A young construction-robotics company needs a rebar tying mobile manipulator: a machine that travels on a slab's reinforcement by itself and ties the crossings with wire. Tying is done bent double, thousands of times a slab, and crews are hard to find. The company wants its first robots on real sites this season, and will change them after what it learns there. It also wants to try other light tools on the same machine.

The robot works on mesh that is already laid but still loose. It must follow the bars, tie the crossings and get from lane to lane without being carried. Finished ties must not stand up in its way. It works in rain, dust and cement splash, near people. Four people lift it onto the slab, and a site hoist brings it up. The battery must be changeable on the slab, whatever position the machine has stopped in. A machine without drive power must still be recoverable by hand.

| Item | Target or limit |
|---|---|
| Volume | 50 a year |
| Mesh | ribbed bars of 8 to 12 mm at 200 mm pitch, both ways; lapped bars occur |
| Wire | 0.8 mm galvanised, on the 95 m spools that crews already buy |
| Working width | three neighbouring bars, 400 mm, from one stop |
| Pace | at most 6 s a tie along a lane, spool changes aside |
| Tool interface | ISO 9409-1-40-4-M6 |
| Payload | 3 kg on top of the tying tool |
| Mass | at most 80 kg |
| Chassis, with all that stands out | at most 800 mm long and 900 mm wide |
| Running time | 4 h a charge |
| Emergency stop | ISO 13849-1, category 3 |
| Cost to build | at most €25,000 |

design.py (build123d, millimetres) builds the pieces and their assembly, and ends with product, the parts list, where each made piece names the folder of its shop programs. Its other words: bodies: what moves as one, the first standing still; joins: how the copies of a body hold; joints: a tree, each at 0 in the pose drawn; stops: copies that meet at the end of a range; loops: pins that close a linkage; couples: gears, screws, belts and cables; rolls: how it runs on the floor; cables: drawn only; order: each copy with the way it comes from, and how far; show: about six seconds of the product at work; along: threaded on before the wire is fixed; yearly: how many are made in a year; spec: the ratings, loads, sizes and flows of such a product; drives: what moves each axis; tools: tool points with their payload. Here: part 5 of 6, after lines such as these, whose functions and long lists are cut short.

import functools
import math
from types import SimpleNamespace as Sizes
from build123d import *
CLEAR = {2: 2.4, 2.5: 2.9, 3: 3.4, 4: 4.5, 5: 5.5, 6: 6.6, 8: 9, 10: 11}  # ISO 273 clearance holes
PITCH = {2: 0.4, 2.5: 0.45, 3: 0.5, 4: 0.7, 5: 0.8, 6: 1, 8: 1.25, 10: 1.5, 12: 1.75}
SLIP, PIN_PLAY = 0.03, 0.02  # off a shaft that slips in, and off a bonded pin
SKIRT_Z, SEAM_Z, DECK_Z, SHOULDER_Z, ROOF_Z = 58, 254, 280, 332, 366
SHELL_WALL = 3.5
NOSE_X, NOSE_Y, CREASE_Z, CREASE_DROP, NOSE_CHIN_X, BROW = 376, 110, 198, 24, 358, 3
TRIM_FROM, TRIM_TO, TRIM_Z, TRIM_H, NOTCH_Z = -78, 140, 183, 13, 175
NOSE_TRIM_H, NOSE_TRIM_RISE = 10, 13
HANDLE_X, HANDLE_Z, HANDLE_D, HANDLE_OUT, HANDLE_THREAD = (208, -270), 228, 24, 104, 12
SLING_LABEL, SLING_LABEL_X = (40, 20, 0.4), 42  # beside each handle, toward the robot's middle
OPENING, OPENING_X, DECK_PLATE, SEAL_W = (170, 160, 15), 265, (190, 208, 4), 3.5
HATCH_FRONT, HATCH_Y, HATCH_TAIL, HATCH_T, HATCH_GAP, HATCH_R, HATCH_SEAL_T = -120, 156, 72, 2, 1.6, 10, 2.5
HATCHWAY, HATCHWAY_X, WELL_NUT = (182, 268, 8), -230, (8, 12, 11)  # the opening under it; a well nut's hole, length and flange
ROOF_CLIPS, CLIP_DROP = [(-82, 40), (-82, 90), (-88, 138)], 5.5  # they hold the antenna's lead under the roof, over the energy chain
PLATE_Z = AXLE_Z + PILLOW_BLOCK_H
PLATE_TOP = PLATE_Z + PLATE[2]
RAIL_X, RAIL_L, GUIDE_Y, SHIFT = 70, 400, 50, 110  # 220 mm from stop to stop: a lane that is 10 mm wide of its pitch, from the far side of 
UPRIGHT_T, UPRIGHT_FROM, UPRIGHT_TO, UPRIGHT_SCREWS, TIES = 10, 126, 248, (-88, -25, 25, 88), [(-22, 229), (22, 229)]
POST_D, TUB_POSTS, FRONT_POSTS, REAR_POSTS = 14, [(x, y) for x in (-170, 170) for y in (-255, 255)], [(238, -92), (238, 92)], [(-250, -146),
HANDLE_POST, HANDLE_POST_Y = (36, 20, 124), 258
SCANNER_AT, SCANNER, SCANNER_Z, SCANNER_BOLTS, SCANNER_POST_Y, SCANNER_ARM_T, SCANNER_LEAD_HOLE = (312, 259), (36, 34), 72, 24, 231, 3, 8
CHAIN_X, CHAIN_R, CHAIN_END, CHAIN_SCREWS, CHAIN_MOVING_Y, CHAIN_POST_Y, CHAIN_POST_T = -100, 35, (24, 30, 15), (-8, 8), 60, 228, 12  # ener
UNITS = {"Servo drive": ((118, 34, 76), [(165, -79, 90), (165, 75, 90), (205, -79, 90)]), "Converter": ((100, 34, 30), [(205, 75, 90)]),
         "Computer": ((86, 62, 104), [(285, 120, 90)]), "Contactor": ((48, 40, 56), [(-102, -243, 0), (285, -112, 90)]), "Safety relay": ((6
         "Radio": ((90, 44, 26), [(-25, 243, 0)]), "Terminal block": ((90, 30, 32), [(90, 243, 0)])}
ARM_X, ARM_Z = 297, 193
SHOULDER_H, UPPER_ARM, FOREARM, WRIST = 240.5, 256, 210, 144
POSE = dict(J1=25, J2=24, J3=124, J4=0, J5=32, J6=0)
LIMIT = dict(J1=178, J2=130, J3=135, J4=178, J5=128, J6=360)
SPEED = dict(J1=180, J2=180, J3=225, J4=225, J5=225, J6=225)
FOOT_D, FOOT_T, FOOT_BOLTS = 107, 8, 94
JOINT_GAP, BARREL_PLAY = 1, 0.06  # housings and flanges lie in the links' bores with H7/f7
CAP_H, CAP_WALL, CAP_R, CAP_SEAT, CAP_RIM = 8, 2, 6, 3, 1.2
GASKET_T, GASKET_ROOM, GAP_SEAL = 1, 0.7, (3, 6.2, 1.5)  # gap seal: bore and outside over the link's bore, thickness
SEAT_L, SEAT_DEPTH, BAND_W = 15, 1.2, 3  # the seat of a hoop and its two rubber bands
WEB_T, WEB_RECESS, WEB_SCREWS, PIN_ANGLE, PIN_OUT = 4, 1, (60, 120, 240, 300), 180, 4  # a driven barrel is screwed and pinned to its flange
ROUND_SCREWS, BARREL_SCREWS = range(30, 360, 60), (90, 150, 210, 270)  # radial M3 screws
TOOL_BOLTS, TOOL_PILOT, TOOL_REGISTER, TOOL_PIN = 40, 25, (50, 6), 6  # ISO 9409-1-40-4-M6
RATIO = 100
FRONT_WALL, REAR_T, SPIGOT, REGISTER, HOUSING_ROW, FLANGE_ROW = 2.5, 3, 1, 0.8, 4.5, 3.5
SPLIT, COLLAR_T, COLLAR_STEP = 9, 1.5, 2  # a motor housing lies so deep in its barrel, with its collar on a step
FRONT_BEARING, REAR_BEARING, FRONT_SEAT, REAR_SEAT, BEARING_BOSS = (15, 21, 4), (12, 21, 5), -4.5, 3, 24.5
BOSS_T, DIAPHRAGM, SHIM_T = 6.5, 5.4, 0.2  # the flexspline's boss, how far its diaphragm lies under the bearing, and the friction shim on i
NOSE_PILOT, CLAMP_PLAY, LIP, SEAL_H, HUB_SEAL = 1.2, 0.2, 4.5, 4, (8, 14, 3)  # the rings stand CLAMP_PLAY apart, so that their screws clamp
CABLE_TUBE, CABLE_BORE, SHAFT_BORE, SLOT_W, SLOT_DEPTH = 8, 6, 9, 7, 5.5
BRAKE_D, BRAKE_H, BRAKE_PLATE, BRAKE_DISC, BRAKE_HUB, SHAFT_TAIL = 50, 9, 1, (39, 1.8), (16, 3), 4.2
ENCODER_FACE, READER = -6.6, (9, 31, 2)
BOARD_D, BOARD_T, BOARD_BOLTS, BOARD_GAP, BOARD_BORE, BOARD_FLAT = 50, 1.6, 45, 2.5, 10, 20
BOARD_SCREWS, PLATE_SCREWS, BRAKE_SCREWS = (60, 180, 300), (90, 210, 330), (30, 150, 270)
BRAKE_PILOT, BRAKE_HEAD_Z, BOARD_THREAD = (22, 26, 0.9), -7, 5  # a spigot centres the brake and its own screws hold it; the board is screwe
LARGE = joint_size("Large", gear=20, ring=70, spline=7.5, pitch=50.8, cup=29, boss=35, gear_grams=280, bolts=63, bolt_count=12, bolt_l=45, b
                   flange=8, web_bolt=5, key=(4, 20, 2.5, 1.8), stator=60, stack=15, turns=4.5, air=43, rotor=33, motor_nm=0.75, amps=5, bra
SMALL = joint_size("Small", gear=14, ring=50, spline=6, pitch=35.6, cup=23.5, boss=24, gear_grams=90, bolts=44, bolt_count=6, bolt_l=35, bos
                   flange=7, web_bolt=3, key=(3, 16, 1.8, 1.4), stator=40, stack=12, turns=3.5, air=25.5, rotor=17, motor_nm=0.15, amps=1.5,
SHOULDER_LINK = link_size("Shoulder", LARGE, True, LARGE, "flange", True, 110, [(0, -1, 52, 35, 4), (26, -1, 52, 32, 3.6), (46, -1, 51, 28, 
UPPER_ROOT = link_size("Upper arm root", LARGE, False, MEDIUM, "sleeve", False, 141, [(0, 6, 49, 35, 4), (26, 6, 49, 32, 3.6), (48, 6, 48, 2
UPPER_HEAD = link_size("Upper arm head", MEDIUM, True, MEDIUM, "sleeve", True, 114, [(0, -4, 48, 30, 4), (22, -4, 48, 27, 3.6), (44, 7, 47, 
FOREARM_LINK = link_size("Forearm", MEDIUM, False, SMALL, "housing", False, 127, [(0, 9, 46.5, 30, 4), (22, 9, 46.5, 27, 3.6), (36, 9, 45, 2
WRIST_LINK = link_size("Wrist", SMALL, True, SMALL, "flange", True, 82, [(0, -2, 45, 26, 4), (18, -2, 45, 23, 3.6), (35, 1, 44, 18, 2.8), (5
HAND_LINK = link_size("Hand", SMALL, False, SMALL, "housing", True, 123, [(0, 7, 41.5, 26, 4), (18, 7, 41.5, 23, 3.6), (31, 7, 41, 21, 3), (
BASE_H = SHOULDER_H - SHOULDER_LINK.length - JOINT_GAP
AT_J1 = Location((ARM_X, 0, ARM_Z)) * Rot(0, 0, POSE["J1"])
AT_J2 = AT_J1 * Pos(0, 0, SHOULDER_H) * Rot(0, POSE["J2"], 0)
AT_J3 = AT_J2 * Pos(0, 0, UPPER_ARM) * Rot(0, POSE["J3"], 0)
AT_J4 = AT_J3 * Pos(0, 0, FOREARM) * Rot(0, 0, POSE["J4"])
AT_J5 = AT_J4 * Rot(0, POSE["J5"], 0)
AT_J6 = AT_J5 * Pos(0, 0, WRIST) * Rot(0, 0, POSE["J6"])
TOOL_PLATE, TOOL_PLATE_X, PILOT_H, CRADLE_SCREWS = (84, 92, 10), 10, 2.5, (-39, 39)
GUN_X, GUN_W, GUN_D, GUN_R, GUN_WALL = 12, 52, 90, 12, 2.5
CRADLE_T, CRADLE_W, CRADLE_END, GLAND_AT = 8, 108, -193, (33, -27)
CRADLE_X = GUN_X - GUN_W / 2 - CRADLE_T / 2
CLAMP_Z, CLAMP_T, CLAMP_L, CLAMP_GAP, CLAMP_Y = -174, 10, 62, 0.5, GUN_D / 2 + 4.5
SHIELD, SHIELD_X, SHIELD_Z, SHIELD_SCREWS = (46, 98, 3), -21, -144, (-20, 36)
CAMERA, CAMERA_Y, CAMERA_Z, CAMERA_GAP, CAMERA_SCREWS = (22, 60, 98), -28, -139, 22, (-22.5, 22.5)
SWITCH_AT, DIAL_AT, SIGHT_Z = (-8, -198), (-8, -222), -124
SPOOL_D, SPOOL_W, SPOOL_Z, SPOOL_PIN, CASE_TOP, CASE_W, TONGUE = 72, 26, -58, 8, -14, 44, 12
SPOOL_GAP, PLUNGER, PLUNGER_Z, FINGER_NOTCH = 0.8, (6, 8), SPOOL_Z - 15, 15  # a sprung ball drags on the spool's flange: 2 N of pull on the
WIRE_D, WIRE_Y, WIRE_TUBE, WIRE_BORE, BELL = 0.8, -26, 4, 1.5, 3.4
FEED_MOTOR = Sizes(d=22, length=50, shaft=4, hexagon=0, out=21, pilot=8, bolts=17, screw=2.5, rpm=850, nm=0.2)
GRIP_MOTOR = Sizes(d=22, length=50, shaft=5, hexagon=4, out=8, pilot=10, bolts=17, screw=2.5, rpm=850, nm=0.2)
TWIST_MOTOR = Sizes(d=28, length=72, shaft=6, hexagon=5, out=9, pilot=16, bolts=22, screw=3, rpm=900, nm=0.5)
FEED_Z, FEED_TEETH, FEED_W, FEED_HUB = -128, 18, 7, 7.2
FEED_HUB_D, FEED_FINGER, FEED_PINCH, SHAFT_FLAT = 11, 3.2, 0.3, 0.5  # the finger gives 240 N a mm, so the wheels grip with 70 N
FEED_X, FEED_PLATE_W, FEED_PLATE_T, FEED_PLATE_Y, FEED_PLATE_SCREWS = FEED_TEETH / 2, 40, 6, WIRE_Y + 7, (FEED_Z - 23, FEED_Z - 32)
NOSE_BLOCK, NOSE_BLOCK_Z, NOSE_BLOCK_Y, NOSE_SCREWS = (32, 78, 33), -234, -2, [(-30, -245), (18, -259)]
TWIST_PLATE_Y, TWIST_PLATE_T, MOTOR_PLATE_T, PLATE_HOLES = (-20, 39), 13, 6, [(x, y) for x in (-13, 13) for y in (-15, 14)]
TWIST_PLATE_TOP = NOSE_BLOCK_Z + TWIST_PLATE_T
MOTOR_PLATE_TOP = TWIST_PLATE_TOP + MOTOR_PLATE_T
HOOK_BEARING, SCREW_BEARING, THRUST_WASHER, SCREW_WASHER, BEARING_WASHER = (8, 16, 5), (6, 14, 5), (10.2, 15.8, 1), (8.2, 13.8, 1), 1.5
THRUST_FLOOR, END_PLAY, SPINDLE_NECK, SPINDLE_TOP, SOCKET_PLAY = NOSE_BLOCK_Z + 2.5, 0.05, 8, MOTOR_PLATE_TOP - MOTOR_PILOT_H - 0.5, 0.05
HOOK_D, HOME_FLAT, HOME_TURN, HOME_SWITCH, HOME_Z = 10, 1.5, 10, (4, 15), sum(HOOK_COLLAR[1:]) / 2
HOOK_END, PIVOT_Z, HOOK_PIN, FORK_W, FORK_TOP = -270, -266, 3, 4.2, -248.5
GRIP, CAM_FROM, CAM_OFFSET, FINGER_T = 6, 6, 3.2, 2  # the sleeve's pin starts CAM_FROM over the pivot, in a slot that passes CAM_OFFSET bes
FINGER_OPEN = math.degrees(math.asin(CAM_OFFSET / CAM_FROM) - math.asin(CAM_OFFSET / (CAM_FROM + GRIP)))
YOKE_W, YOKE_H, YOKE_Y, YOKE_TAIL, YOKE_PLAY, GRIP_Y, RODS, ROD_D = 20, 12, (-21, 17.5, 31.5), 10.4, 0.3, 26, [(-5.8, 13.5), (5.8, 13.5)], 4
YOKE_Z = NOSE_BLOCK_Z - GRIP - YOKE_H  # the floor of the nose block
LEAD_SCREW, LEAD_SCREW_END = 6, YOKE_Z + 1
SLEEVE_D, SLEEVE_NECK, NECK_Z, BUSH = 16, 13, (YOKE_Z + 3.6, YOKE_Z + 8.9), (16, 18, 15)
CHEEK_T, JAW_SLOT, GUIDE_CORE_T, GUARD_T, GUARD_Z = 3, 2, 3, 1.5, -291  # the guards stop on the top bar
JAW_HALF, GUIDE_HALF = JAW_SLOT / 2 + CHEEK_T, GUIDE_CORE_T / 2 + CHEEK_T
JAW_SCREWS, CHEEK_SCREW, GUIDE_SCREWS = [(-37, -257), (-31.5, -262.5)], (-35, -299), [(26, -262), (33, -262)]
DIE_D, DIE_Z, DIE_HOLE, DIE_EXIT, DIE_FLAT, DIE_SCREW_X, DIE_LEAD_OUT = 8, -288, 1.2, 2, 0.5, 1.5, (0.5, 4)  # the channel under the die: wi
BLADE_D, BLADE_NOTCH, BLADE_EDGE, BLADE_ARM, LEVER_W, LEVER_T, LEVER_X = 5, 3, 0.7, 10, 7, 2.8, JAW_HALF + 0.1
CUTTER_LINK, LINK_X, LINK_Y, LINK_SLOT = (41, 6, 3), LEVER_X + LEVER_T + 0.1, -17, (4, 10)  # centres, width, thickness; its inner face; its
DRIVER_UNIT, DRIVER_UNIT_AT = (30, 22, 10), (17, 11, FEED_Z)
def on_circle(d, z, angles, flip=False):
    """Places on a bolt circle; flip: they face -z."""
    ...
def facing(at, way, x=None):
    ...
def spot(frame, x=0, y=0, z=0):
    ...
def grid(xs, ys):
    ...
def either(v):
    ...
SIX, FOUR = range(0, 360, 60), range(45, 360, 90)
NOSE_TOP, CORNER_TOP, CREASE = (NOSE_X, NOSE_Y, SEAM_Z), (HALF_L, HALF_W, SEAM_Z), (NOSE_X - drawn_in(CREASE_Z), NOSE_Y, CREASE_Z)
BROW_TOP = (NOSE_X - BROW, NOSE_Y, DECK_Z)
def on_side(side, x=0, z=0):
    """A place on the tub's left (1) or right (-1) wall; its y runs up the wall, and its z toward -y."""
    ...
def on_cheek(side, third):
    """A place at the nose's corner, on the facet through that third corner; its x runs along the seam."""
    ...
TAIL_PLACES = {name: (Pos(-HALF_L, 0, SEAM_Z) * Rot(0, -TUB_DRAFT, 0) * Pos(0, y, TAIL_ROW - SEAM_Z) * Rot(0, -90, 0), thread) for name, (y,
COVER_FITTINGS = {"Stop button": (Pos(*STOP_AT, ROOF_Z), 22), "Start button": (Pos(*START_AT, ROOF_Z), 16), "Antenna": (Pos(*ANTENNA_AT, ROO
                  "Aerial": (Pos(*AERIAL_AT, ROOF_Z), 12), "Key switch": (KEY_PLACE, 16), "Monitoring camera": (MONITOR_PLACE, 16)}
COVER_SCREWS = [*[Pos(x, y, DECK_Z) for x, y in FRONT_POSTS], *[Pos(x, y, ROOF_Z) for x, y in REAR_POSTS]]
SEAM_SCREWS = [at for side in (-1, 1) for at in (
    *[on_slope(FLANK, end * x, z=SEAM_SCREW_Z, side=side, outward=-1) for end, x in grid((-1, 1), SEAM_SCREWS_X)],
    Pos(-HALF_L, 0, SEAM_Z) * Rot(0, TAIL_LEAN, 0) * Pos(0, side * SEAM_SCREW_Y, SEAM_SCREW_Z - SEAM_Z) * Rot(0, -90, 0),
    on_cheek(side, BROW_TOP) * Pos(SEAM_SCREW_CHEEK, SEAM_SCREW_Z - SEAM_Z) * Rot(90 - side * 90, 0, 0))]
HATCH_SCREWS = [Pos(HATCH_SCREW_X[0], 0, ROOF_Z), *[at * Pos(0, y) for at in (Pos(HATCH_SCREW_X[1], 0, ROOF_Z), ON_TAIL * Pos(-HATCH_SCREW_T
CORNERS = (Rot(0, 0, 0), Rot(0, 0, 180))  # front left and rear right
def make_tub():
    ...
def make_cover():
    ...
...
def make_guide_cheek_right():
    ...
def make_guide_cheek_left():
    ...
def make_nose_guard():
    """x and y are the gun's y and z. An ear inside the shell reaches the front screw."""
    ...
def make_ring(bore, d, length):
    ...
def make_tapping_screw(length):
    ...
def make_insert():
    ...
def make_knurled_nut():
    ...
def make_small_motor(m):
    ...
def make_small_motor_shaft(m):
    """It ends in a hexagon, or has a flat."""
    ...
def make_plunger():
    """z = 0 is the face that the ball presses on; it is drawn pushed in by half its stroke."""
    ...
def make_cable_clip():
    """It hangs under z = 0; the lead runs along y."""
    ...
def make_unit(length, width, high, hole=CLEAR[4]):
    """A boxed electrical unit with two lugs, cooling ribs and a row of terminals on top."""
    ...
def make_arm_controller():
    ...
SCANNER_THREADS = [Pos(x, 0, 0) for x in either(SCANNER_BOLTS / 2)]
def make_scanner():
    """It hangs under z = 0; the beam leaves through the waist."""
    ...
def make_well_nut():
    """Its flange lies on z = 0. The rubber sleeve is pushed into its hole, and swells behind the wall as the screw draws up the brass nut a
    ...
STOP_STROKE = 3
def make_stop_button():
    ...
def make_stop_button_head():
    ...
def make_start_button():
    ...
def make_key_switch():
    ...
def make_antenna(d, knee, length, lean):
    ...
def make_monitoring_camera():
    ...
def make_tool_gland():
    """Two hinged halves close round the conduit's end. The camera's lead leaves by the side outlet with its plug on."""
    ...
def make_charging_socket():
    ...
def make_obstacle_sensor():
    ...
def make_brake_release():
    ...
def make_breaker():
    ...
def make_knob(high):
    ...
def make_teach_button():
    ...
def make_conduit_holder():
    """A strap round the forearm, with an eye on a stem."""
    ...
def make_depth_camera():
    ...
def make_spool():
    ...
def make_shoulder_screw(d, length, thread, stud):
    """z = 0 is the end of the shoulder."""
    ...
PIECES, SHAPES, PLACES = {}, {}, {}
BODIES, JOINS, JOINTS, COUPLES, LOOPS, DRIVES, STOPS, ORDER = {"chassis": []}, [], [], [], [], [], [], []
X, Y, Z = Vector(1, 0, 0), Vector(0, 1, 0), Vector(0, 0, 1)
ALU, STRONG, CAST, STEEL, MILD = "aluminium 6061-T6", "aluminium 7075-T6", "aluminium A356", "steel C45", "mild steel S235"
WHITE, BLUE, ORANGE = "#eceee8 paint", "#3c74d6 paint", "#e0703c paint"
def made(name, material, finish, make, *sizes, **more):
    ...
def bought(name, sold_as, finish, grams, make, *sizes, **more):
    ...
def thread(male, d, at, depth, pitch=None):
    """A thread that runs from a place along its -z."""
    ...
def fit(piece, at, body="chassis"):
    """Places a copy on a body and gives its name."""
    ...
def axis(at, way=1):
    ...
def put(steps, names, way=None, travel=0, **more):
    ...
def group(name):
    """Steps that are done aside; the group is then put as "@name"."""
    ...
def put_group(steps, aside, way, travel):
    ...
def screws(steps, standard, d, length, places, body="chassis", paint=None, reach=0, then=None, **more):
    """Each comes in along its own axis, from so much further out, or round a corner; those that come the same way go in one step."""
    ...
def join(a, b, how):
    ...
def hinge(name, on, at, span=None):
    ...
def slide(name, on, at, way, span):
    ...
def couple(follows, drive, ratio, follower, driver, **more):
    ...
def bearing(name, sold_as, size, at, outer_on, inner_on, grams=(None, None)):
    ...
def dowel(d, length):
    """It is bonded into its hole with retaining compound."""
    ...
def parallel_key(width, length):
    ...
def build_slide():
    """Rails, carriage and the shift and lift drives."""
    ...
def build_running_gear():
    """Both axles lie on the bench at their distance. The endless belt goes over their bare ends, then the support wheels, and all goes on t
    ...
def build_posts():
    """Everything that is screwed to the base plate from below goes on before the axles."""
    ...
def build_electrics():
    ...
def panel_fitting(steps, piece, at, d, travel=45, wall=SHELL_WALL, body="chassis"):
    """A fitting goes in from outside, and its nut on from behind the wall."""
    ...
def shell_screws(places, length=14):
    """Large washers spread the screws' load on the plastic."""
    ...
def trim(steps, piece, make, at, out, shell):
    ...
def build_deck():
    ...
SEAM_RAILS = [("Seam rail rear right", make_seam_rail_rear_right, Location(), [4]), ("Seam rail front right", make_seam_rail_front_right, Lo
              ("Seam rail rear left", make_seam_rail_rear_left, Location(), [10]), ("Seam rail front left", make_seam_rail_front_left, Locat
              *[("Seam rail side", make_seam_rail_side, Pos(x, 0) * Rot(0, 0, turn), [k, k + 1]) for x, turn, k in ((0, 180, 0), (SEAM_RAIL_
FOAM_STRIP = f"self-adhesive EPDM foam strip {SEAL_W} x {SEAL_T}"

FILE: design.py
def build_shell():
    aside = group("tub")
    steps = aside["steps"]
    tub = put(steps, fit(made("Tub", "ABS", BLUE, make_tub), Location()))
    for side in (-1, 1):
        trim(steps, "Side panel", make_side_panel, on_side(side), -side, tub)
        trim(steps, "Side trim", make_side_trim, on_side(side, (TRIM_FROM + TRIM_TO) / 2, TRIM_Z), -side, tub)
        trim(steps, "Cheek trim", make_cheek_trim, on_cheek(side, CREASE), side, tub)
        label = bought("Sling label", "outdoor vinyl label 40 x 20, yellow, with a crossed-out sling", "#e0c040 plastic", 0.4, make_sling_label)
        for x in HANDLE_X:
            at = on_side(side, x - math.copysign(SLING_LABEL_X, x), HANDLE_Z) * Pos(0, 0, -side * SLING_LABEL[2] / 2)
            join(put(steps, fit(label, at), axis(at, -side), 10), tub, "glue")
    for k, (name, make, place, bosses) in enumerate(SEAM_RAILS):
        rail = group(f"seam rail {k + 1}")
        length = put(rail["steps"], fit(made(name, "PA12", "white plastic", make), place))
        for at in (SEAM_SCREWS[i] * Pos(0, 0, -SHELL_WALL) for i in bosses):
            join(put(rail["steps"], fit(bought("Insert M4", "INSERT M4x6", None, None, make_insert), at), axis(at), 8), length, "press")  # set in hot
        put_group(steps, rail, Z, 15)
        join(length, tub, "glue")
    join(put(steps, fit(bought("Seam seal", FOAM_STRIP, "black rubber", 8, make_seam_seal, material="foam"), Location()), Z, 25), tub, "glue")
    put_group(ORDER, aside, -Z, 280)
    for piece, travel in ((bought("Charging socket", "charging socket M22, 2 poles, 40 A, with cap", "black plastic", 30, make_charging_socket), 20),
                          (bought("Obstacle sensor", "ultrasonic sensor M18, 24 V, 1 m, wide beam", "black plastic", 25, make_obstacle_sensor), 32),
                          (bought("Brake release", "momentary push button M16 with a guard collar, 60 V DC 3 A, with a 1.5 A resettable fuse in its lead", "black plastic", 20, make_brake_release), 32),
                          (bought("Breaker", "push-pull circuit breaker 40 A, 60 V DC, M22, with boot", "black plastic", 60, make_breaker), 42)):
        panel_fitting(ORDER, piece, *TAIL_PLACES[piece], travel)
    shell_screws([facing((x, y, SKIRT_Z), -Z) for x, y in TUB_POSTS])
    build_scanners()
    handle = made("Handle", MILD, "black paint", make_handle, threads=[thread(True, HANDLE_THREAD, (0, 0, -4), 14)])
    PIECES["Handle post"]["threads"] = [thread(False, HANDLE_THREAD, (0, HANDLE_Z - PLATE_TOP, HANDLE_POST[1] / 2), HANDLE_POST[1])]
    for x, side in grid(HANDLE_X, (-1, 1)):
        put(ORDER, fit(handle, facing((x, side * (HANDLE_POST_Y + HANDLE_POST[1] / 2), HANDLE_Z), side * Y)), side * Y, 40)
    aside = group("cover")
    steps = aside["steps"]
    cover = put(steps, fit(made("Cover", "ABS", BLUE, make_cover), Location()))
    trim(steps, "Nose trim", make_nose_trim, facing((NOSE_X, 0, SEAM_Z), (DECK_Z - SEAM_Z, 0, BROW), Y) * Pos(0, NOSE_TRIM_RISE), 1, cover)
    for side in (-1, 1):
        trim(steps, "Brow trim", make_brow_trim, on_cheek(side, BROW_TOP), side, cover)
    stop = "low-profile mushroom emergency stop switch, latching, 2 NC, 24 V 3 A"
    for piece in (bought("Stop button", stop, "#e0c040 plastic", 45, make_stop_button), bought("Start button", "push button 16 mm, 24 V 3 A, lit", "stainless steel", 20, make_start_button),
                  bought("Antenna", "hinged 2.4 GHz antenna", "white plastic", 30, make_antenna, 11, 34, 98, 17), bought("Aerial", "stub antenna for mobile data", "black plastic", 15, make_antenna, 8, 20, 30, 17),
                  bought("Key switch", "key switch 16 mm, 24 V 5 A", "chrome", 40, make_key_switch), bought("Monitoring camera", "network camera 24 V 4 W with infrared lamp", "grey paint", 90, make_monitoring_camera)):
        panel_fitting(steps, piece, *COVER_FITTINGS[piece])
        if piece == "Stop button":
            steps[-2]["put"].append(fit(bought("Stop button head", stop, "#d03838 plastic", 10, make_stop_button_head), COVER_FITTINGS[piece][0], "stop"))
            slide("stop", "chassis", COVER_FITTINGS[piece][0].position, -Z, [0, STOP_STROKE])
    nut = bought("Well nut", "rubber well nut M4 for an 8 mm hole, 12 long, with brass nut", "black rubber", 1.5, make_well_nut, material="rubber", threads=[thread(False, 4, (0, 0, 5 - WELL_NUT[1]), 5)])
    for at in HATCH_SCREWS:
        join(put(steps, fit(nut, at), axis(at), 15), cover, "press")
    clip = bought("Cable clip", "self-adhesive clip for a 3 mm cable", "white plastic", 0.7, make_cable_clip)
    for name in put(steps, [fit(clip, Pos(x, y, ROOF_Z - SHELL_WALL)) for x, y in ROOF_CLIPS], -Z, 12):
        join(name, cover, "glue")
    put_group(ORDER, aside, Z, 130)
    shell_screws(COVER_SCREWS[:2], 20)
    screws(ORDER, "ISO7380", 4, 10, SEAM_SCREWS, paint=BLUE)
    build_hatch()


def build_scanners():
    scanner = bought("Scanner", "laser area scanner 24 V 2 W, 270 degrees, 4 m, IP65, with a switched stop field", "black plastic", 90, make_scanner, threads=[thread(False, 3, at, 6) for at in SCANNER_THREADS])
    for k, corner in enumerate(CORNERS):
        aside, at = group(f"scanner {k + 1}"), corner * Pos(*SCANNER_AT, SCANNER_Z)
        put(aside["steps"], fit(made("Scanner arm", ALU, "black anodised aluminium", make_scanner_arm), at))
        put(aside["steps"], fit(scanner, at), -Z, 10)
        screws(aside["steps"], "ISO7380", 3, 8, [at * p * Pos(0, 0, SCANNER_ARM_T) for p in SCANNER_THREADS])
        put_group(ORDER, aside, -Z, 30)
    screws(ORDER, "ISO7380", 6, 12, [facing((x, y, SCANNER_Z), -Z) for x, y in SCANNER_POSTS])


def build_hatch():
    """The screws of the roof posts hold both hatch and cover."""
    aside, over = group("hatch"), Pos(0, 0, HATCH_GAP + HATCH_T)
    put(ORDER, [fit(bought("Washer M6", "ISO7089 M6", None, None, make_ring, 6.4, 12, HATCH_GAP), at) for at in COVER_SCREWS[2:]], Z, 10)
    hatch = put(aside["steps"], fit(made("Hatch", "aluminium 5052-H32", BLUE, make_hatch), Location()))
    seal = bought("Hatch seal", f"self-adhesive EPDM foam strip {SEAL_W} x {HATCH_SEAL_T}", "black rubber", 3, make_hatch_seal, material="foam")
    join(put(aside["steps"], fit(seal, Location()), -Z, 10), hatch, "glue")
    put_group(ORDER, aside, Z, 20)
    shell_screws([at * over for at in COVER_SCREWS[2:]], 18)
    screws(ORDER, "ISO7380", 4, 16, [at * over for at in HATCH_SCREWS], paint=BLUE)

# ---------------------------------------------------------------- arm, in the order of assembly
def build_module(joint, s, at, on, toward, turn=1):
    """A joint module, built aside; at places its z = 0. toward: the x of its output. turn: -1 where the output points against the joint's axis."""
    aside, rotor_body, output = group(f"{joint} module"), f"{joint} rotor", facing(at.position, axis(at), toward)
    steps, out, back = aside["steps"], axis(at), axis(at, -1)
    place = lambda z, body: (output if body == joint else at) * Pos(0, 0, z)
    own = lambda name, material, finish, make, z, body: fit(made(f"{s.name} {name}", material, finish, make, s), place(z, body), body)
    buy = lambda name, sold_as, finish, grams, make, z, body, sizes=(s,), **more: fit(bought(f"{s.name} {name}", sold_as, finish, round(grams), make, *sizes, **more), place(z, body), body)
    seal = lambda name, sizes, z, body: put(steps, fit(bought(name, "radial shaft seal {} x {} x {}, NBR".format(*sizes), "black rubber", round(sizes[1] / 12), make_shaft_seal, *sizes, material="rubber NBR"), place(z, body), body), out, 8)
    bulk = (s.ring / SMALL.ring) ** 2
    motor = f"frameless torque motor {s.stator} x {s.stack}, bore {s.rotor}, {s.motor_nm} N m at {s.amps} A, 48 V"
    reducer = f"strain wave reducer, long cup high torque component set {s.gear}, {RATIO} to 1, {s.rated} N m"
    brake = f"thin spring-applied brake {s.brake_nm} N m, 48 V 4 W, bore 12, {BRAKE_D} x {BRAKE_H}, pilot {BRAKE_PILOT[1]} H7, with floating disc"
    encoder = "dual magnetic absolute encoder kit: nonius rings 28 and 19, reader 31, 3.3 V, SPI"

    housing = put(steps, own("motor housing", ALU, "aluminium", make_motor_housing, 0, on))
    first = put(steps, bearing("Bearing 6702", "sealed ball bearing 6702-2RS, {} x {} x {}".format(*FRONT_BEARING), FRONT_BEARING, place(FRONT_SEAT, on), on, rotor_body, (2, 1.4)), back, 35)
    stator = put(steps, buy("stator", motor, "copper", 6.6 * bulk * s.stack, make_stator, s.stack_z, on), back, 30)
    spindle = group(rotor_body)
    shaft = put(spindle["steps"], own("rotor shaft", "alloy steel 42CrMo4", "bright steel", make_rotor_shaft, 0, rotor_body))
    rotor = put(spindle["steps"], buy("rotor", motor, "nickel", 2.4 * bulk * s.stack, make_rotor, s.stack_z - s.stack, rotor_body), back, 35)
    put_group(steps, spindle, back, 45)
    second = put(steps, bearing("Bearing 6801", "BEARING 6801", REAR_BEARING, place(s.end + REAR_SEAT - REAR_BEARING[2], on), on, rotor_body), back, 15)
    plate = put(steps, own("rear plate", ALU, "aluminium", make_rear_plate, s.end, on), back, 15)
    screws(steps, "ISO4762", 2, 8, [at * p for p in on_circle(s.d - 6, s.brake_z, PLATE_SCREWS, True)], on)

    generator = put(steps, buy("wave generator", reducer, "bright steel", 0.33 * s.gear_grams, make_wave_generator, REGISTER + 0.5, rotor_body), out, 10)
    join(seal("Hub seal", HUB_SEAL, s.spline, rotor_body), generator, "press")
    put(steps, buy("circular spline", reducer, "grey steel", 0.42 * s.gear_grams, make_circular_spline, 0, on), out, 12)
    boss_threads = [thread(False, s.boss_bolt, p, BOSS_T) for p in on_circle(s.boss_bolts, s.cup - SHIM_T, ROUND_SCREWS)]
    cup = put(steps, buy("flexspline", reducer, "bright steel", 0.25 * s.gear_grams, make_flexspline, 0, joint, threads=boss_threads), out, 15)
    put(steps, buy("friction shim", f"diamond-coated friction shim for component set {s.gear}", "nickel", round(s.boss ** 2 / 1100, 1), make_friction_shim, s.cup, joint), out, 5)
    put(steps, own("cup ring", STRONG, "aluminium", make_cup_ring, 0, on), out, 28)
    bore, race, width = s.roller
    rollers = put(steps, bearing(f"{s.name} roller bearing", f"crossed roller bearing {bore} x {race} x {width}, split outer ring", s.roller, place(s.cup, on), on, joint,
                                 [round(f * (race ** 2 - bore ** 2) * width / 180) for f in (0.6, 0.4)]), out, 5)
    ring = put(steps, own("bearing ring", STRONG, "aluminium", make_bearing_ring, 0, on), out, 15)
    screws(steps, "ISO4762", 3, s.bolt_l, [at * p for p in on_circle(s.bolts, s.head_z, s.bolt_angles)], on)
    join(seal(f"{s.name} output seal", (*s.seal, SEAL_H), s.race + LIP - SEAL_H, on), ring, "press")
    front = group(f"{joint} output")
    flange = put(front["steps"], own("output flange", STRONG, "aluminium", make_output_flange, 0, joint))
    tube = put(front["steps"], own("cable tube", "stainless steel 304", "stainless steel", make_cable_tube, s.brake_z - BRAKE_H, joint), back, 15)
    pin = put(front["steps"], fit(dowel(s.web_bolt, 10), output * on_circle(s.web_bolts, s.face + PIN_OUT - 10, [PIN_ANGLE])[0], joint), out, 10)
    put_group(steps, front, out, 90)
    screws(steps, "ISO4762", s.boss_bolt, round(s.boss_head_z - s.cup + BOSS_T), [output * p for p in on_circle(s.boss_bolts, s.boss_head_z, ROUND_SCREWS)], joint, reach=12)

    stopper = put(steps, [buy(name, brake, finish, grams, make, s.brake_z, body, ()) for name, finish, grams, make, body in (
        ("brake", "black steel", 68, make_brake_body, on), ("brake disc", "dark grey steel", 6, make_brake_disc, rotor_body), ("brake hub", "bright steel", 3, make_brake_hub, rotor_body))], back, 14)
    PIECES[f"{s.name} brake"]["threads"] = [thread(False, 2, p, BOARD_THREAD) for p in BOARD_THREADS]
    screws(steps, "ISO4762", 2, 10, [at * p for p in on_circle(BOARD_BOLTS, s.brake_z + BRAKE_HEAD_Z, BRAKE_SCREWS, True)], on)
    kit = [put(steps, fit(bought(name, encoder, finish, grams, make, *sizes), place(s.brake_z + z, body), body), back, 10) for name, finish, grams, make, sizes, z, body in (
        ("Motor encoder ring", "dark grey steel", 7, make_motor_encoder_ring, (), 0, rotor_body), ("Output encoder ring", "dark grey steel", 3, make_ring, (CABLE_TUBE + SLIP, 19, 2.1), ENCODER_FACE, joint),
        ("Encoder reader", "green", 3, make_ring, READER, -BRAKE_H, on))]
    put(steps, [fit(bought("Driver spacer", "aluminium spacer 2.2 x 4 x 2.5", "aluminium", 0.1, make_ring, 2.2, 4, BOARD_GAP), at * p, on) for p in on_circle(BOARD_BOLTS, s.board_z, BOARD_SCREWS)], back, 5)
    put(steps, fit(made("Driver board", "FR4", "green", make_driver_board), at * Pos(0, 0, s.board_z) * Rot(180, 0, 0), on), back, 10)
    screws(steps, "ISO4762", 2, 8, [at * p for p in on_circle(BOARD_BOLTS, s.board_z - BOARD_T, BOARD_SCREWS, True)], on)
    seat = at * Location(housing_key_seat(s))
    put(steps, fit(parallel_key(*s.key[:2]), seat, on), axis(seat), 8)

    for a, b in ((first[1], shaft), (second[1], shaft)):
        join(a, b, "press")  # k5 seats, drawn at their nominal size
    for a, b in ((first[0], housing), (second[0], plate), (stator, housing), (rotor, shaft), (generator, shaft), (stopper[2], shaft), (rollers[1], flange), (tube, flange), (pin, flange),
                 (kit[0], shaft), (kit[1], tube), (kit[2], stopper[0])):
        join(a, b, "glue")  # retaining compound; wave generator and brake hub are driven by their flats
    pivot = at * Rot(0 if turn > 0 else 180, 0, 0)
    hinge(joint, on, pivot, [-LIMIT[joint] - POSE[joint], LIMIT[joint] - POSE[joint]])
    hinge(rotor_body, on, pivot)
    couple(rotor_body, joint, -RATIO, generator, cup, unit=True)
    DRIVES.append({"joint": joint, "by": [stator, rotor], "rated": s.rated, "peak": s.peak, "speed": SPEED[joint], "brake": True})
    MODULES[joint] = Sizes(size=s, at=at, output=output, on=on)
    return aside


def link_place(frame, way, side):
    """A cast link on a frame: its tube points up (1) or down (-1) the frame's z, its cap to that side of y."""
    return frame * facing((0, 0, 0), (-way * side, 0, 0), (0, 0, way))


MODULES = {}
SHOULDER_LINK.at, UPPER_ROOT.at = link_place(AT_J1 * Pos(0, 0, SHOULDER_H), -1, -1), link_place(AT_J2, 1, 1)
UPPER_HEAD.at, FOREARM_LINK.at = link_place(AT_J2 * Pos(0, 0, UPPER_ARM), -1, 1), link_place(AT_J3, 1, -1)
WRIST_LINK.at, HAND_LINK.at = link_place(AT_J4, -1, -1), link_place(AT_J5, 1, 1)


def hoop(link, body):
    """Two rubber bands and the hoop between them close the seam at a link's mouth."""
    s, at = link.tube, link.at * at_mouth(link) * Pos(0, 0, -SEAT_L)
    band = bought(f"{s.name} band", f"flat rubber ring NBR {band_bore(s):g} x {BAND_W}", "black rubber", 1, make_band, s, material="rubber NBR")
    for piece, z in ((band, 0), (band, BAND_W + HOOP_W), (made(f"{s.name} hoop", "PA12", WHITE, make_hoop, s, flexible=True), BAND_W)):
        join(put(ORDER, fit(piece, at * Pos(0, 0, z), body), in_place="opened"), link.copy, "clamp" if "hoop" in piece else "press")  # the bands are stretched on and the hoop is sprung on


def cap(link, body):
    s, at = link.barrel, link.at * at_barrel(link, link.y1)
    gasket = bought(f"{s.name} cap gasket", f"self-adhesive EPDM foam gasket {GASKET_T} thick, bore {s.d}", "black rubber", 0.2, make_cap_gasket, s, material="foam")
    join(put(ORDER, fit(gasket, at, body), axis(at), 5), link.copy, "glue")
    put(ORDER, fit(made(f"{s.name} cap", "PA12", WHITE, make_cap, s), at, body), axis(at), 10)
    screws(ORDER, "ISO4762", 2, 8, [at * p for p in on_circle(cap_bolts(s), CAP_SEAT, FOUR)], body, WHITE)


def gap_seal(s, at, link, body):
    """Stuck on the end of the link that stands still; the next link rubs on its film."""
    bore, d, thick = s.d + GAP_SEAL[0], s.d + GAP_SEAL[1], GAP_SEAL[2]
    seal = bought(f"{s.name} gap seal", f"self-adhesive foam ring with a PTFE film, {bore} x {d} x {thick}", "black rubber", 0.2, make_ring, bore, d, thick, material="foam")
    join(put(ORDER, fit(seal, at, body), axis(at), 20), link, "glue")


def radial_screws(places, body, **more):
    screws(ORDER, "ISO10642", 3, 10, [at * Pos(0, 0, -HEAD_SUNK) for at in places], body, WHITE, **more)


def mount_link(link, piece, make, body, way, travel):
    link.copy = put(ORDER, fit(made(piece, CAST, WHITE, make), link.at, body), way, travel)


def tube_link(link, piece, make, body, **more):
    """A link whose tube goes over the flange or sleeve before it."""
    mount_link(link, piece, make, body, axis(link.at * at_mouth(link), -1), 20)
    radial_screws([link.at * at for at in tube_screws(link)], body, **more)
    hoop(link, body)


def pitch_joint(joint, fixed, on, driven, piece, make):
    """The module goes into one barrel from the split, as far as its collar, and the next link's barrel over its output, as far as its web."""
    s, at = fixed.barrel, fixed.at * at_barrel(fixed, fixed.stop, -1)
    gap_seal(s, at * Pos(0, 0, SPLIT), fixed.copy, on)
    put_group(ORDER, build_module(joint, s, at, on, Plane(driven.at).x_dir, round(axis(at).dot(Plane(AT_J2).y_dir))), axis(at), 65)
    radial_screws([fixed.at * p for p in barrel_screws(fixed)], on)
    mount_link(driven, piece, make, joint, axis(at), 55)
    screws(ORDER, "ISO10642", s.web_bolt, 10, [driven.at * p for p in web_screws(driven)], joint)
    cap(fixed, on)
    cap(driven, joint)


def roll_joint(joint, link, on, toward):
    at = link.at * at_mouth(link) * Pos(0, 0, -link.tube.mouth_z)
    gap_seal(link.tube, link.at * at_mouth(link), link.copy, on)
    put_group(ORDER, build_module(joint, link.tube, at, on, toward), axis(at), 85)
    radial_screws([link.at * p for p in tube_screws(link)], on)


def build_arm_base():
    at = Pos(ARM_X, 0, ARM_Z)
    put(ORDER, fit(made("Pedestal top", ALU, "aluminium", make_pedestal_top), at), Z, 20)
    screws(ORDER, "ISO10642", 6, 20, [Pos(x, y, ARM_Z) for x, y in PEDESTAL_HOLES])
    put(ORDER, fit(bought("Arm controller", "robot arm controller module 48 V 12 A with brake chopper, CAN, Ethernet", "dark grey paint", 110, make_arm_controller), at), Z, 10)
    screws(ORDER, "ISO4762", 3, 10, [at * Pos(0, y, 3) for y in either(27)])
    base = put(ORDER, fit(made("Arm base", ALU, WHITE, make_arm_base), at), Z, 35)
    gap_seal(LARGE, at * Pos(0, 0, BASE_H), base, "chassis")
    screws(ORDER, "ISO4762", 5, 16, [at * p for p in on_circle(FOOT_BOLTS, FOOT_T, SIX)])
    put_group(ORDER, build_module("J1", LARGE, at * Pos(0, 0, BASE_H - LARGE.mouth_z), "chassis", Plane(SHOULDER_LINK.at).y_dir), Z, 95)
    radial_screws([at * p for p in BASE_SCREWS], "chassis")


def build_arm():
    tube_link(SHOULDER_LINK, "Shoulder link", make_shoulder_link, "J1", then=Z * 250, reach=30)
    pitch_joint("J2", SHOULDER_LINK, "J1", UPPER_ROOT, "Upper arm root", make_upper_arm_root)
    at = UPPER_ROOT.at * at_mouth(UPPER_ROOT) * Pos(0, 0, JOINT_GAP / 2)
    put(ORDER, fit(made("Splice sleeve", ALU, "aluminium", make_splice_sleeve), at, "J2"), axis(at), 15)
    radial_screws([UPPER_ROOT.at * p for p in tube_screws(UPPER_ROOT)], "J2")
    tube_link(UPPER_HEAD, "Upper arm head", make_upper_arm_head, "J2")
    pitch_joint("J3", UPPER_HEAD, "J2", FOREARM_LINK, "Forearm link", make_forearm_link)
    roll_joint("J4", FOREARM_LINK, "J3", Plane(WRIST_LINK.at).y_dir)
    holder = bought("Conduit holder", f"band clip with a swivel eye for conduit, for a {SMALL.tube} mm tube", "white plastic", 10, make_conduit_holder)
    join(put(ORDER, fit(holder, AT_J3 * Pos(0, 0, 70) * Rot(0, 0, 80), "J3"), axis(AT_J3), 85), FOREARM_LINK.copy, "clamp")
    tube_link(WRIST_LINK, "Wrist link", make_wrist_link, "J4")
    pitch_joint("J5", WRIST_LINK, "J4", HAND_LINK, "Hand link", make_hand_link)
    roll_joint("J6", HAND_LINK, "J5", Plane(AT_J6 * J6_OUTPUT).x_dir)
    hoop(HAND_LINK, "J5")
    flange = put(ORDER, fit(made("Tool flange", ALU, WHITE, make_tool_flange), AT_J6, "J6"), axis(AT_J6), 15)
    radial_screws([AT_J6 * p for p in TOOL_FLANGE_SCREWS], "J6")
    button = bought("Teach button", "push button 10 mm, 3.3 V signal", "#90e890 plastic", 2, make_teach_button)
    join(put(ORDER, fit(button, AT_J6 * BUTTON_PLACE, "J6"), axis(AT_J6 * BUTTON_PLACE), 20), flange, "glue")


# ---------------------------------------------------------------- tool, in the order of assembly
TOOL = AT_J6 * Rot(0, 180, 0)
GUN = TOOL * Pos(GUN_X, 0, 0)
GRIPPING = GUN * Pos(0, 0, GRIP)  # the gun is put together with its yoke lifted and its fingers shut
GRIP_TURN = 360 * GRIP / PITCH[LEAD_SCREW]
TOOL_X, TOOL_Y = Plane(TOOL).x_dir, Plane(TOOL).y_dir
BLACK = "black paint"


def tapping_screws(steps, length, places):
    piece = bought(f"Tapping screw 2.9x{length}", f"TAPPING 2.9x{length}", None, None, make_tapping_screw, length)
    for at in places:
        put(steps, fit(piece, at, "J6"), axis(at), length + 2)


def small_motor(name, m, at, watts, grams, span=None):
    """A geared motor of the gun, whose shaft turns on a hinge of that name."""
    sold_as = f"DC planetary gear motor {m.d} mm, 48 V {watts} W, {m.rpm} rpm, {m.nm} N m, encoder" + (f", {m.hexagon} mm hexagon shaft" if m.hexagon else "")
    piece = f"{name.title()} motor"
    hinge(name, "J6", at, span)
    return [fit(bought(piece, sold_as, "nickel", grams, make_small_motor, m, threads=[thread(False, m.screw, p, 6) for p in motor_screws(m, 0)]), at, "J6"),
            fit(bought(f"{piece} shaft", sold_as, "bright steel", round(m.shaft ** 2 * (m.out + 8) / 162, 1), make_small_motor_shaft, m), at, name)]


def fasten_motor(steps, m, at, plate_t):
    screws(steps, "ISO10642", m.screw, plate_t + 4, [at * p for p in motor_screws(m, plate_t)], "J6")


def turning_drive(joint, m, parts):
    DRIVES.append({"joint": joint, "by": parts, "rated": m.nm, "peak": 3 * m.nm, "speed": 6 * m.rpm, "brake": False})


def across_gun(x, y=0, z=0):
    """A place whose x and y are the gun's y and z."""
    return GUN * facing((x, y, z), X, Y)


def thrust_bearing(steps, name, size, at, body):
    """Its housing washer lies on that place; the other washer, with the balls, turns with the body."""
    (bore, d, high), sold_as = size, "miniature thrust ball bearing F{0}-{1}M, {0} x {1} x {2}".format(*size)
    return put(steps, [fit(bought(f"{name} housing washer", sold_as, "ground steel", round(d * d / 150, 1), make_ring, bore + 0.2, d - SLIP, BEARING_WASHER), at, "J6"),
                       fit(bought(f"{name} shaft washer", sold_as, "ground steel", round(d * d / 110, 1), make_ring, bore + PIN_PLAY, d - 0.3, high - BEARING_WASHER), at * Pos(0, 0, BEARING_WASHER), body)], Z, 15)


def thrust_washer(name, size, at):
    return fit(bought(name, "thrust washer {} x {} x {}, steel with a PTFE face".format(*size), "dark grey steel", 0.8, make_ring, *size), at, "J6")


def build_hook(steps):
    """Spindle, its bearings, plate, sleeve and fingers."""
    pin = lambda z, length, body: fit(dowel(HOOK_PIN, length), GUN * facing((0, -length / 2, z), Y), body)
    hook = put(steps, fit(made("Twist hook", "alloy steel 42CrMo4", "blackened steel", make_twist_hook), GUN, "twist"))
    join(thrust_bearing(steps, "Hook bearing", HOOK_BEARING, GUN * facing((0, 0, TWIST_PLATE_TOP), -Z, X), "twist")[1], hook, "glue")
    put(steps, thrust_washer("Thrust washer", THRUST_WASHER, GUN * Pos(0, 0, THRUST_FLOOR)), -Z, 45)
    plate = put(steps, fit(made("Twist plate", ALU, "aluminium", make_twist_plate), GUN, "J6"), -Z, 52)
    switch, at = bought("Hook switch", "inductive proximity switch {} x {}, smooth barrel, 24 V, 1.2 mm".format(*HOME_SWITCH), "nickel", 2, make_ring, 0, HOME_SWITCH[0] - SLIP, HOME_SWITCH[1]), GUN * HOME_PLACE
    join(put(steps, fit(switch, at * Pos(0, 0, 0.7), "J6"), axis(at), 15), plate, "glue")
    sleeve = put(steps, fit(made("Hook sleeve", STEEL, "blackened steel", make_hook_sleeve), GRIPPING, "sleeve"), -Z, 41)
    slide("sleeve", "twist", spot(GRIPPING, z=CAM_Z), Z, [-GRIP, 0])
    for body, turn in (("near finger", 0), ("far finger", 180)):
        pivot = GUN * Rot(0, 0, turn) * facing((0, FINGER_T / 2 + 0.02, PIVOT_Z), -Y, X)
        put(steps, fit(made("Hook finger", "wear steel 450 HB", "blackened steel", make_hook_finger), pivot, body), -Z, 25)
        hinge(body, "twist", pivot, [0, FINGER_OPEN])
        end, start = (spot(pivot, *p) for p in CAM_SLOT)
        LOOPS.append({"between": [body, "sleeve"], "type": "slot", "at": list(start), "axis": list(axis(pivot)), "along": list((end - start).normalized())})
    join(put(steps, pin(PIVOT_Z, 8, "twist"), -TOOL_Y, 14), hook, "glue")
    cam_pin = put(steps, pin(CAM_Z + GRIP, 14, "sleeve"), -TOOL_Y, 18)
    join(cam_pin, sleeve, "glue")
    STOPS.extend({"joint": "sleeve", "at": end, "between": [cam_pin, hook]} for end in (-GRIP, 0))
    return plate


def build_nose():
    """Nose block, guide rods, jaws and cutter."""
    aside, pivot = group("nose"), across_gun(0, WIRE_Y, DIE_Z)
    steps = aside["steps"]
    block = put(steps, fit(made("Nose block", ALU, "black anodised aluminium", make_nose_block), GUN, "J6"))
    bush = bought("Sleeve bush", "wrapped bush {} x {} x {}, steel with a PTFE lining, ISO 3547".format(*BUSH), "dark grey steel", 6, make_ring, *BUSH)
    join(put(steps, fit(bush, GUN * Pos(0, 0, NOSE_END), "J6"), -Z, 18), block, "press")
    for rod in RODS:
        join(put(steps, fit(dowel(ROD_D, 40), GUN * Pos(*rod, NOSE_BLOCK_Z - 24), "J6"), Z, 28), block, "glue")
    for name, make in (("Jaw core", make_jaw_core), ("Jaw cheek", make_jaw_cheek), ("Guide cheek right", make_guide_cheek_right), ("Guide core", make_guide_core), ("Guide cheek left", make_guide_cheek_left)):
        put(steps, fit(made(name, STEEL, "blackened steel", make), across_gun(0), "J6"), -TOOL_X, 25)
    for half, spots, length in ((JAW_HALF, JAW_SCREWS, 14), (JAW_HALF, [CHEEK_SCREW], 8), (GUIDE_HALF, GUIDE_SCREWS, 16)):
        screws(steps, "ISO4762", 3, length, [GUN * facing((-half, y, z), -X) for y, z in spots], "J6")
    put(steps, fit(made("Cutter die", "tool steel O1", "ground steel", make_cutter_die), pivot, "J6"), TOOL_X, 12)
    screws(steps, "ISO4026", 3, 10, [across_gun(0) * DIE_SCREW * Pos(0, 0, 10 + NOSE_FRONT - WIRE_Y + DIE_D / 2 - DIE_FLAT)], "J6")
    put(steps, fit(made("Cutter blade", "tool steel O1", "blackened steel", make_cutter_blade), pivot * Rot(0, 0, LEVER_SHUT - LEVER_OPEN), "cutter"), TOOL_X, 12)
    hinge("cutter", "J6", pivot, [LEVER_OPEN - LEVER_SHUT, 0])
    return aside, block


def build_twister():
    """Hook, yoke and lead screw on the twist plate, the nose under it and the motors over it."""
    aside, forked, motors = group("twister"), group("yoke"), group("gun motors")
    steps, link_at = aside["steps"], across_gun(LINK_X, LINK_Y, YOKE_PIN.Z + GRIP) * Rot(0, 0, LINK_SHUT)
    plate = build_hook(steps)
    yoke = put(forked["steps"], fit(made("Grip yoke", "phosphor bronze", "bronze", make_grip_yoke, threads=[thread(False, LEAD_SCREW, (0, GRIP_Y, YOKE_Z + YOKE_H), YOKE_H)]), GRIPPING, "yoke"))
    join(put(forked["steps"], fit(dowel(HOOK_PIN, YOKE_PIN_L), link_at * Pos(0, 0, CUTTER_LINK[2] - YOKE_PIN_L), "yoke"), TOOL_X, 15), yoke, "glue")
    put_group(steps, forked, TOOL_X, 22)
    link = put(steps, fit(made("Cutter link", STEEL, "blackened steel", make_cutter_link), link_at, "cutter link"), TOOL_X, 6)
    over_yoke = GUN * Pos(0, GRIP_Y, 0)
    washers = thrust_bearing(steps, "Screw bearing", SCREW_BEARING, over_yoke * Pos(0, 0, THRUST_FLOOR), "grip")
    screw = made("Lead screw", "alloy steel 42CrMo4", "bright steel", make_lead_screw, threads=[thread(True, LEAD_SCREW, (0, 0, NOSE_BLOCK_Z + 1), NOSE_BLOCK_Z + 1 - LEAD_SCREW_END)])
    screw = put(steps, fit(screw, over_yoke, "grip"), Z, 35)
    join(washers[1], screw, "glue")
    put(steps, thrust_washer("Screw washer", SCREW_WASHER, over_yoke * Pos(0, 0, TWIST_PLATE_TOP - SCREW_WASHER[2])), Z, 8)
    nose, block = build_nose()
    put_group(steps, nose, -Z, 60)
    crank = link_at * Pos(0, -CUTTER_LINK[0], 0)
    join(put(steps, fit(dowel(HOOK_PIN, 6), crank * Pos(0, 0, LEVER_X + 0.1 - LINK_X), "cutter link"), TOOL_X, 12), link, "glue")
    put(motors["steps"], fit(made("Motor plate", ALU, "aluminium", make_motor_plate), GUN, "J6"))
    for name, m, y, watts, grams, span in (("twist", TWIST_MOTOR, 0, 60, 230, None), ("grip", GRIP_MOTOR, GRIP_Y, 20, 95, [-GRIP_TURN, 0])):
        at = GUN * facing((0, y, MOTOR_PLATE_TOP), -Z, X)
        turning_drive(name, m, put(motors["steps"], small_motor(name, m, at, watts, grams, span), Z, 12))  # the lead screw passes on a quarter of the power: 300 N
        fasten_motor(motors["steps"], m, at, MOTOR_PLATE_T)
    put_group(steps, motors, Z, 12)
    screws(steps, "ISO4762", 3, 25, [GUN * Pos(x, y, MOTOR_PLATE_TOP) for x, y in PLATE_HOLES], "J6")
    join(put(steps, fit(made("Wire tube", "stainless steel 304", "stainless steel", make_wire_tube), GUN * Pos(0, WIRE_Y, YOKE_Z), "J6"), Z, 22), block, "glue")
    slide("yoke", "J6", spot(GRIPPING, *RODS[0], YOKE_Z), Z, [-GRIP, 0])
    STOPS.extend({"joint": "yoke", "at": end, "between": [yoke, stop]} for end, stop in ((-GRIP, block), (0, plate)))
    couple("yoke", "grip", GRIP / GRIP_TURN, yoke, screw)
    hinge("cutter link", "yoke", link_at, [0, LINK_OPEN - LINK_SHUT])
    LOOPS.append({"between": ["yoke", "sleeve"], "type": "slot", "at": list(spot(GRIPPING, z=sum(NECK_Z) / 2)), "axis": list(Z), "along": list(TOOL_X)})
    LOOPS.append({"between": ["cutter", "cutter link"], "at": list(crank.position), "axis": list(TOOL_X)})
    return aside


def build_feed():
    aside = group("wire feed")
    steps, front = aside["steps"], FEED_PLATE_Y - FEED_PLATE_T / 2
    at = lambda x, y: GUN * facing((x, y, FEED_Z), -Y, X)
    hub_out = lambda x: at(x, WIRE_Y) * Rot(0, 180, 0)
    put(steps, fit(made("Feed plate", STRONG, "aluminium", make_feed_plate), GUN * facing((0, FEED_PLATE_Y, 0), -Y, X), "J6"))
    seat = at(-FEED_X, front + FEED_PLATE_T) * Rot(0, 0, FEED_SCREW_TURN)
    turning_drive("feed", FEED_MOTOR, put(steps, small_motor("feed", FEED_MOTOR, seat, 20, 95), TOOL_Y, 25))
    fasten_motor(steps, FEED_MOTOR, seat, FEED_PLATE_T)
    wheel = made("Feed wheel", STEEL, "blackened steel", make_feed_wheel)
    driven = put(steps, fit(wheel, hub_out(-FEED_X), "feed"), -TOOL_Y, 20)
    screws(steps, "ISO4026", 3, 4, [hub_out(-FEED_X) * FEED_SCREW * Pos(0, 0, 4 - SHAFT_FLAT - (FEED_HUB_D - FEED_MOTOR.shaft + SLIP) / 2)], "feed")
    idle = put(steps, fit(wheel, hub_out(FEED_X) * Rot(0, 0, 180 / FEED_TEETH), "feed idler"), -TOOL_Y, 20)
    put(steps, fit(bought("Idler pin", "shoulder screw 4 x 15, M3", "bright steel", 2, make_shoulder_screw, FEED_MOTOR.shaft, 15, 3, 5, threads=[thread(True, 3, (0, 0, 0), 5)]), at(FEED_X, front), "J6"), -TOOL_Y, 25)
    hinge("feed idler", "J6", at(FEED_X, WIRE_Y))
    couple("feed idler", "feed", -1, idle, driven)
    return aside

def build_gun():
    """Everything is laid into the right shell; the left one closes the gun."""
    aside = group("gun")
    steps = aside["steps"]
    put(steps, fit(made("Gun shell right", "PA12", ORANGE, make_gun_shell_right), GUN, "J6"))
    put(steps, fit(bought("Gun driver", "three-channel DC motor driver 48 V 4 A, CAN, encoder and switch inputs", "black plastic", 20, make_unit, *DRIVER_UNIT, CLEAR[3]), GUN * DRIVER_PLACE, "J6"), -TOOL_X, 25)
    tapping_screws(steps, 9.5, [GUN * at * Pos(0, 0, 3) for at in DRIVER_SCREWS])
    guard = lambda side: put(steps, fit(made("Nose guard", MILD, "blackened steel", make_nose_guard), GUN * facing((side * (NOSE_BLOCK[0] + GUARD_T) / 2, 0, 0), X, Y), "J6"), -TOOL_X, 45)
    guard(1)
    put_group(steps, build_twister(), -TOOL_X, 50)
    steps.append(feed := build_feed())
    put(steps, "@" + feed["group"], path=[list(Z * 3), list(-TOOL_X * 50)])  # over the tube's mouth
    case = put(steps, fit(made("Spool case", "PA12", BLACK, make_spool_case), GUN, "J6"), -TOOL_X, 55)
    guard(-1)
    left = group("left shell")
    put(left["steps"], fit(made("Gun shell left", "PA12", ORANGE, make_gun_shell_left), GUN, "J6"))
    for piece, (x, z) in ((bought("Gun switch", "push switch for an 8 mm hole, 24 V", "black plastic", 4, make_knob, 4), SWITCH_AT),
                          (bought("Torque dial", "potentiometer 10k with 12 mm knob", "light grey plastic", 5, make_knob, 6), DIAL_AT)):
        panel_fitting(left["steps"], piece, GUN * facing((x, -GUN_D / 2, z), -Y, Z), 8, 16, GUN_WALL, "J6")
    put_group(steps, left, -TOOL_X, 30)
    seats = [[GUN * facing((side * (x + GUN_WALL), y, z), side * X) for side in (1, -1)] for y, z, x in SHELL_SCREWS]
    screws(steps, "ISO4762", 3, 10, [at for pair in seats[:-1] for at in pair], "J6")
    tapping_screws(steps, 9.5, seats[-1])
    at = GUN * facing((0, 0, SPOOL_Z), X, Y)
    plunger = bought("Spool plunger", "smooth ball plunger {} x {}, stroke 1.6, 5 to 10 N".format(*PLUNGER), "stainless steel", 1, make_plunger)
    join(put(steps, fit(plunger, across_gun(SPOOL_W / 2, 0, PLUNGER_Z), "J6"), TOOL_X, 12), case, "glue")
    put(steps, fit(bought("Wire spool", f"spool of galvanised tying wire {WIRE_D} mm, 95 m", "grey steel", 400, make_spool), at, "spool"), -TOOL_Y, 90)
    pin, end = bought("Spool pin", f"shoulder screw {SPOOL_PIN} x {CASE_W}, M6", "black steel", 24, make_shoulder_screw, SPOOL_PIN, CASE_W, 6, 9, threads=[thread(True, 6, (0, 0, 0), 9)]), at * Pos(0, 0, -CASE_W / 2)
    put(steps, fit(pin, end, "J6"), TOOL_X, 60)
    put(steps, fit(bought("Washer M6", "ISO7089 M6", None, None, make_ring, 6.4, 12, 1.6), end * Rot(180, 0, 0), "J6"), -TOOL_X, 12)
    put(steps, fit(bought("Wave washer M6", "DIN137 M6", None, None, make_ring, 6.4, 12, 0.5), end * Rot(180, 0, 0) * Pos(0, 0, 1.6), "J6"), -TOOL_X, 12)
    put(steps, fit(bought("Spool nut", "DIN466 M6", None, None, make_knurled_nut), end * Rot(180, 0, 0) * Pos(0, 0, 2.1), "J6"), -TOOL_X, 12)  # the spool is changed by hand
    hinge("spool", "J6", at)
    return aside


def build_tool():
    pinned = group("tool plate")
    plate = put(pinned["steps"], fit(made("Tool plate", ALU, "aluminium", make_tool_plate), TOOL, "J6"))
    join(put(pinned["steps"], fit(dowel(TOOL_PIN, 14), TOOL * Pos(-TOOL_BOLTS / 2, 0, -9), "J6"), Z, 12), plate, "glue")
    put_group(ORDER, pinned, -Z, 10)
    screws(ORDER, "ISO10642", 6, 18, [TOOL * p for p in on_circle(TOOL_BOLTS, -TOOL_PLATE[2], FOUR, True)], "J6")
    aside, back = group("tool"), CRADLE_X - CRADLE_T / 2
    steps, behind = aside["steps"], lambda y, z: TOOL * facing((back, y, z), -X)
    put(steps, fit(made("Cradle", ALU, "black anodised aluminium", make_cradle), TOOL * facing((CRADLE_X, 0, 0), X, Y), "J6"))
    put(steps, fit(bought("Tool gland", "split conduit gland M12 for 14 mm conduit, with a side outlet", "white plastic", 10, make_tool_gland, threads=[thread(True, 12, (0, 0, 0), CRADLE_T, 1.5)]),
                   TOOL * facing((back, *GLAND_AT), -X, -Y), "J6"), -TOOL_X, 12)
    put(steps, [fit(bought("Camera spacer", "aluminium spacer 3.2 x 8 x 22", "aluminium", 2.5, make_ring, 3.2, 8, CAMERA_GAP), behind(CAMERA_Y, CAMERA_Z + z), "J6") for z in CAMERA_SCREWS], -TOOL_X, 10)
    camera = bought("Depth camera", "stereo depth camera, USB 3, 5 V 3 W", "aluminium", 130, make_depth_camera, threads=[thread(False, 3, facing((CAMERA[0] / 2, 0, z), X), 7) for z in CAMERA_SCREWS])
    put(steps, fit(camera, TOOL * Pos(back - CAMERA_GAP - CAMERA[0] / 2, CAMERA_Y, CAMERA_Z), "J6"), -TOOL_X, 10)
    screws(steps, "ISO10642", 3, 35, [TOOL * facing((CRADLE_X + CRADLE_T / 2, CAMERA_Y, CAMERA_Z + z), X) for z in CAMERA_SCREWS], "J6")
    put_group(steps, build_gun(), TOOL_X, 20)
    put(steps, fit(made("Gun clamp", ALU, "aluminium", make_gun_clamp), TOOL * Pos(0, 0, CLAMP_Z), "J6"), TOOL_X, 70)
    screws(steps, "ISO4762", 4, 70, [TOOL * Pos(0, 0, CLAMP_Z) * at for at in CLAMP_SCREWS], "J6")
    face = TOOL * facing((SHIELD_X, -CRADLE_W / 2 - SHIELD[2], SHIELD_Z), -Y, X)
    put(steps, fit(made("Shield", ALU, "dark grey paint", make_shield), face, "J6"), -TOOL_Y, 10)
    screws(steps, "ISO10642", 3, 10, [face * Pos(CRADLE_X - SHIELD_X, z, 0) for z in SHIELD_SCREWS], "J6")
    put_group(ORDER, aside, TOOL_X, 130)
    screws(ORDER, "ISO10642", 4, 16, [TOOL * Pos(CRADLE_X, y, 0) for y in CRADLE_SCREWS], "J6", then=-TOOL_X * 50)


def build_robot():
    put(ORDER, fit(made("Base plate", ALU, "aluminium", make_base_plate), Pos(0, 0, PLATE_Z)))
    for stage in (build_slide, build_posts, build_running_gear, build_electrics, build_arm_base, build_deck, build_shell, build_arm, build_tool):
        stage()


def copies(piece):
    shape = SHAPES[piece]()
    return [place * shape for place in PLACES[piece]]


# ---------------------------------------------------------------- cables
def cable(d, finish, *points, on="chassis"):
    """A point is a place, or (body, place). The cable passes a Location along its z; at either end that is a terminal, which it leaves along its z."""
    stops = [p if isinstance(p, tuple) and isinstance(p[0], str) else (on, p) for p in points]
    spots = [p.position if isinstance(p, Location) else Vector(p) for _, p in stops]
    legs = [(b - a).normalized() for a, b in zip(spots, spots[1:])]
    ways = [legs[0], *[(a + b).normalized() for a, b in zip(legs, legs[1:])], legs[-1]]
    for k, (_, place) in enumerate(stops):
        if isinstance(place, Location):
            ways[k] = axis(place, -1 if k == len(stops) - 1 else 1)
    return {"d": d, "finish": finish, "through": [[body, list(spot), list(way)] for (body, _), spot, way in zip(stops, spots, ways)]}


def terminal(unit, k, copy=0):
    length, width, high = DRIVER_UNIT if unit == "Gun driver" else UNITS[unit][0]
    return PLACES[unit][copy] * Pos(k * length / 8, width / 4, 0.85 * high)


def tail(piece, behind, copy=0):
    """The rear end of a sensor, switch or motor."""
    return PLACES[piece][copy] * Pos(0, 0, -behind) * Rot(180, 0, 0)


def through_chain(x=0):
    """The way through the energy chain, so far off its middle."""
    x, low, half = CHAIN_X + x, UPRIGHT_TO + CHAIN_END[2] / 2, CHAIN_END[1] / 2
    high, bend = low + 2 * CHAIN_R, CHAIN_MOVING_Y - half - SHIFT / 2 - 5
    return [facing((x, CHAIN_POST_Y + half, high), -Y), facing((x, bend + SHIFT + 20, high), -Y),
            *[("shift", facing((x, y, z), way)) for y, z, way in ((bend, high, -Y), (bend - CHAIN_R, low + CHAIN_R, -Z), (bend, low, Y), (CHAIN_MOVING_Y + half, low, Y))]]
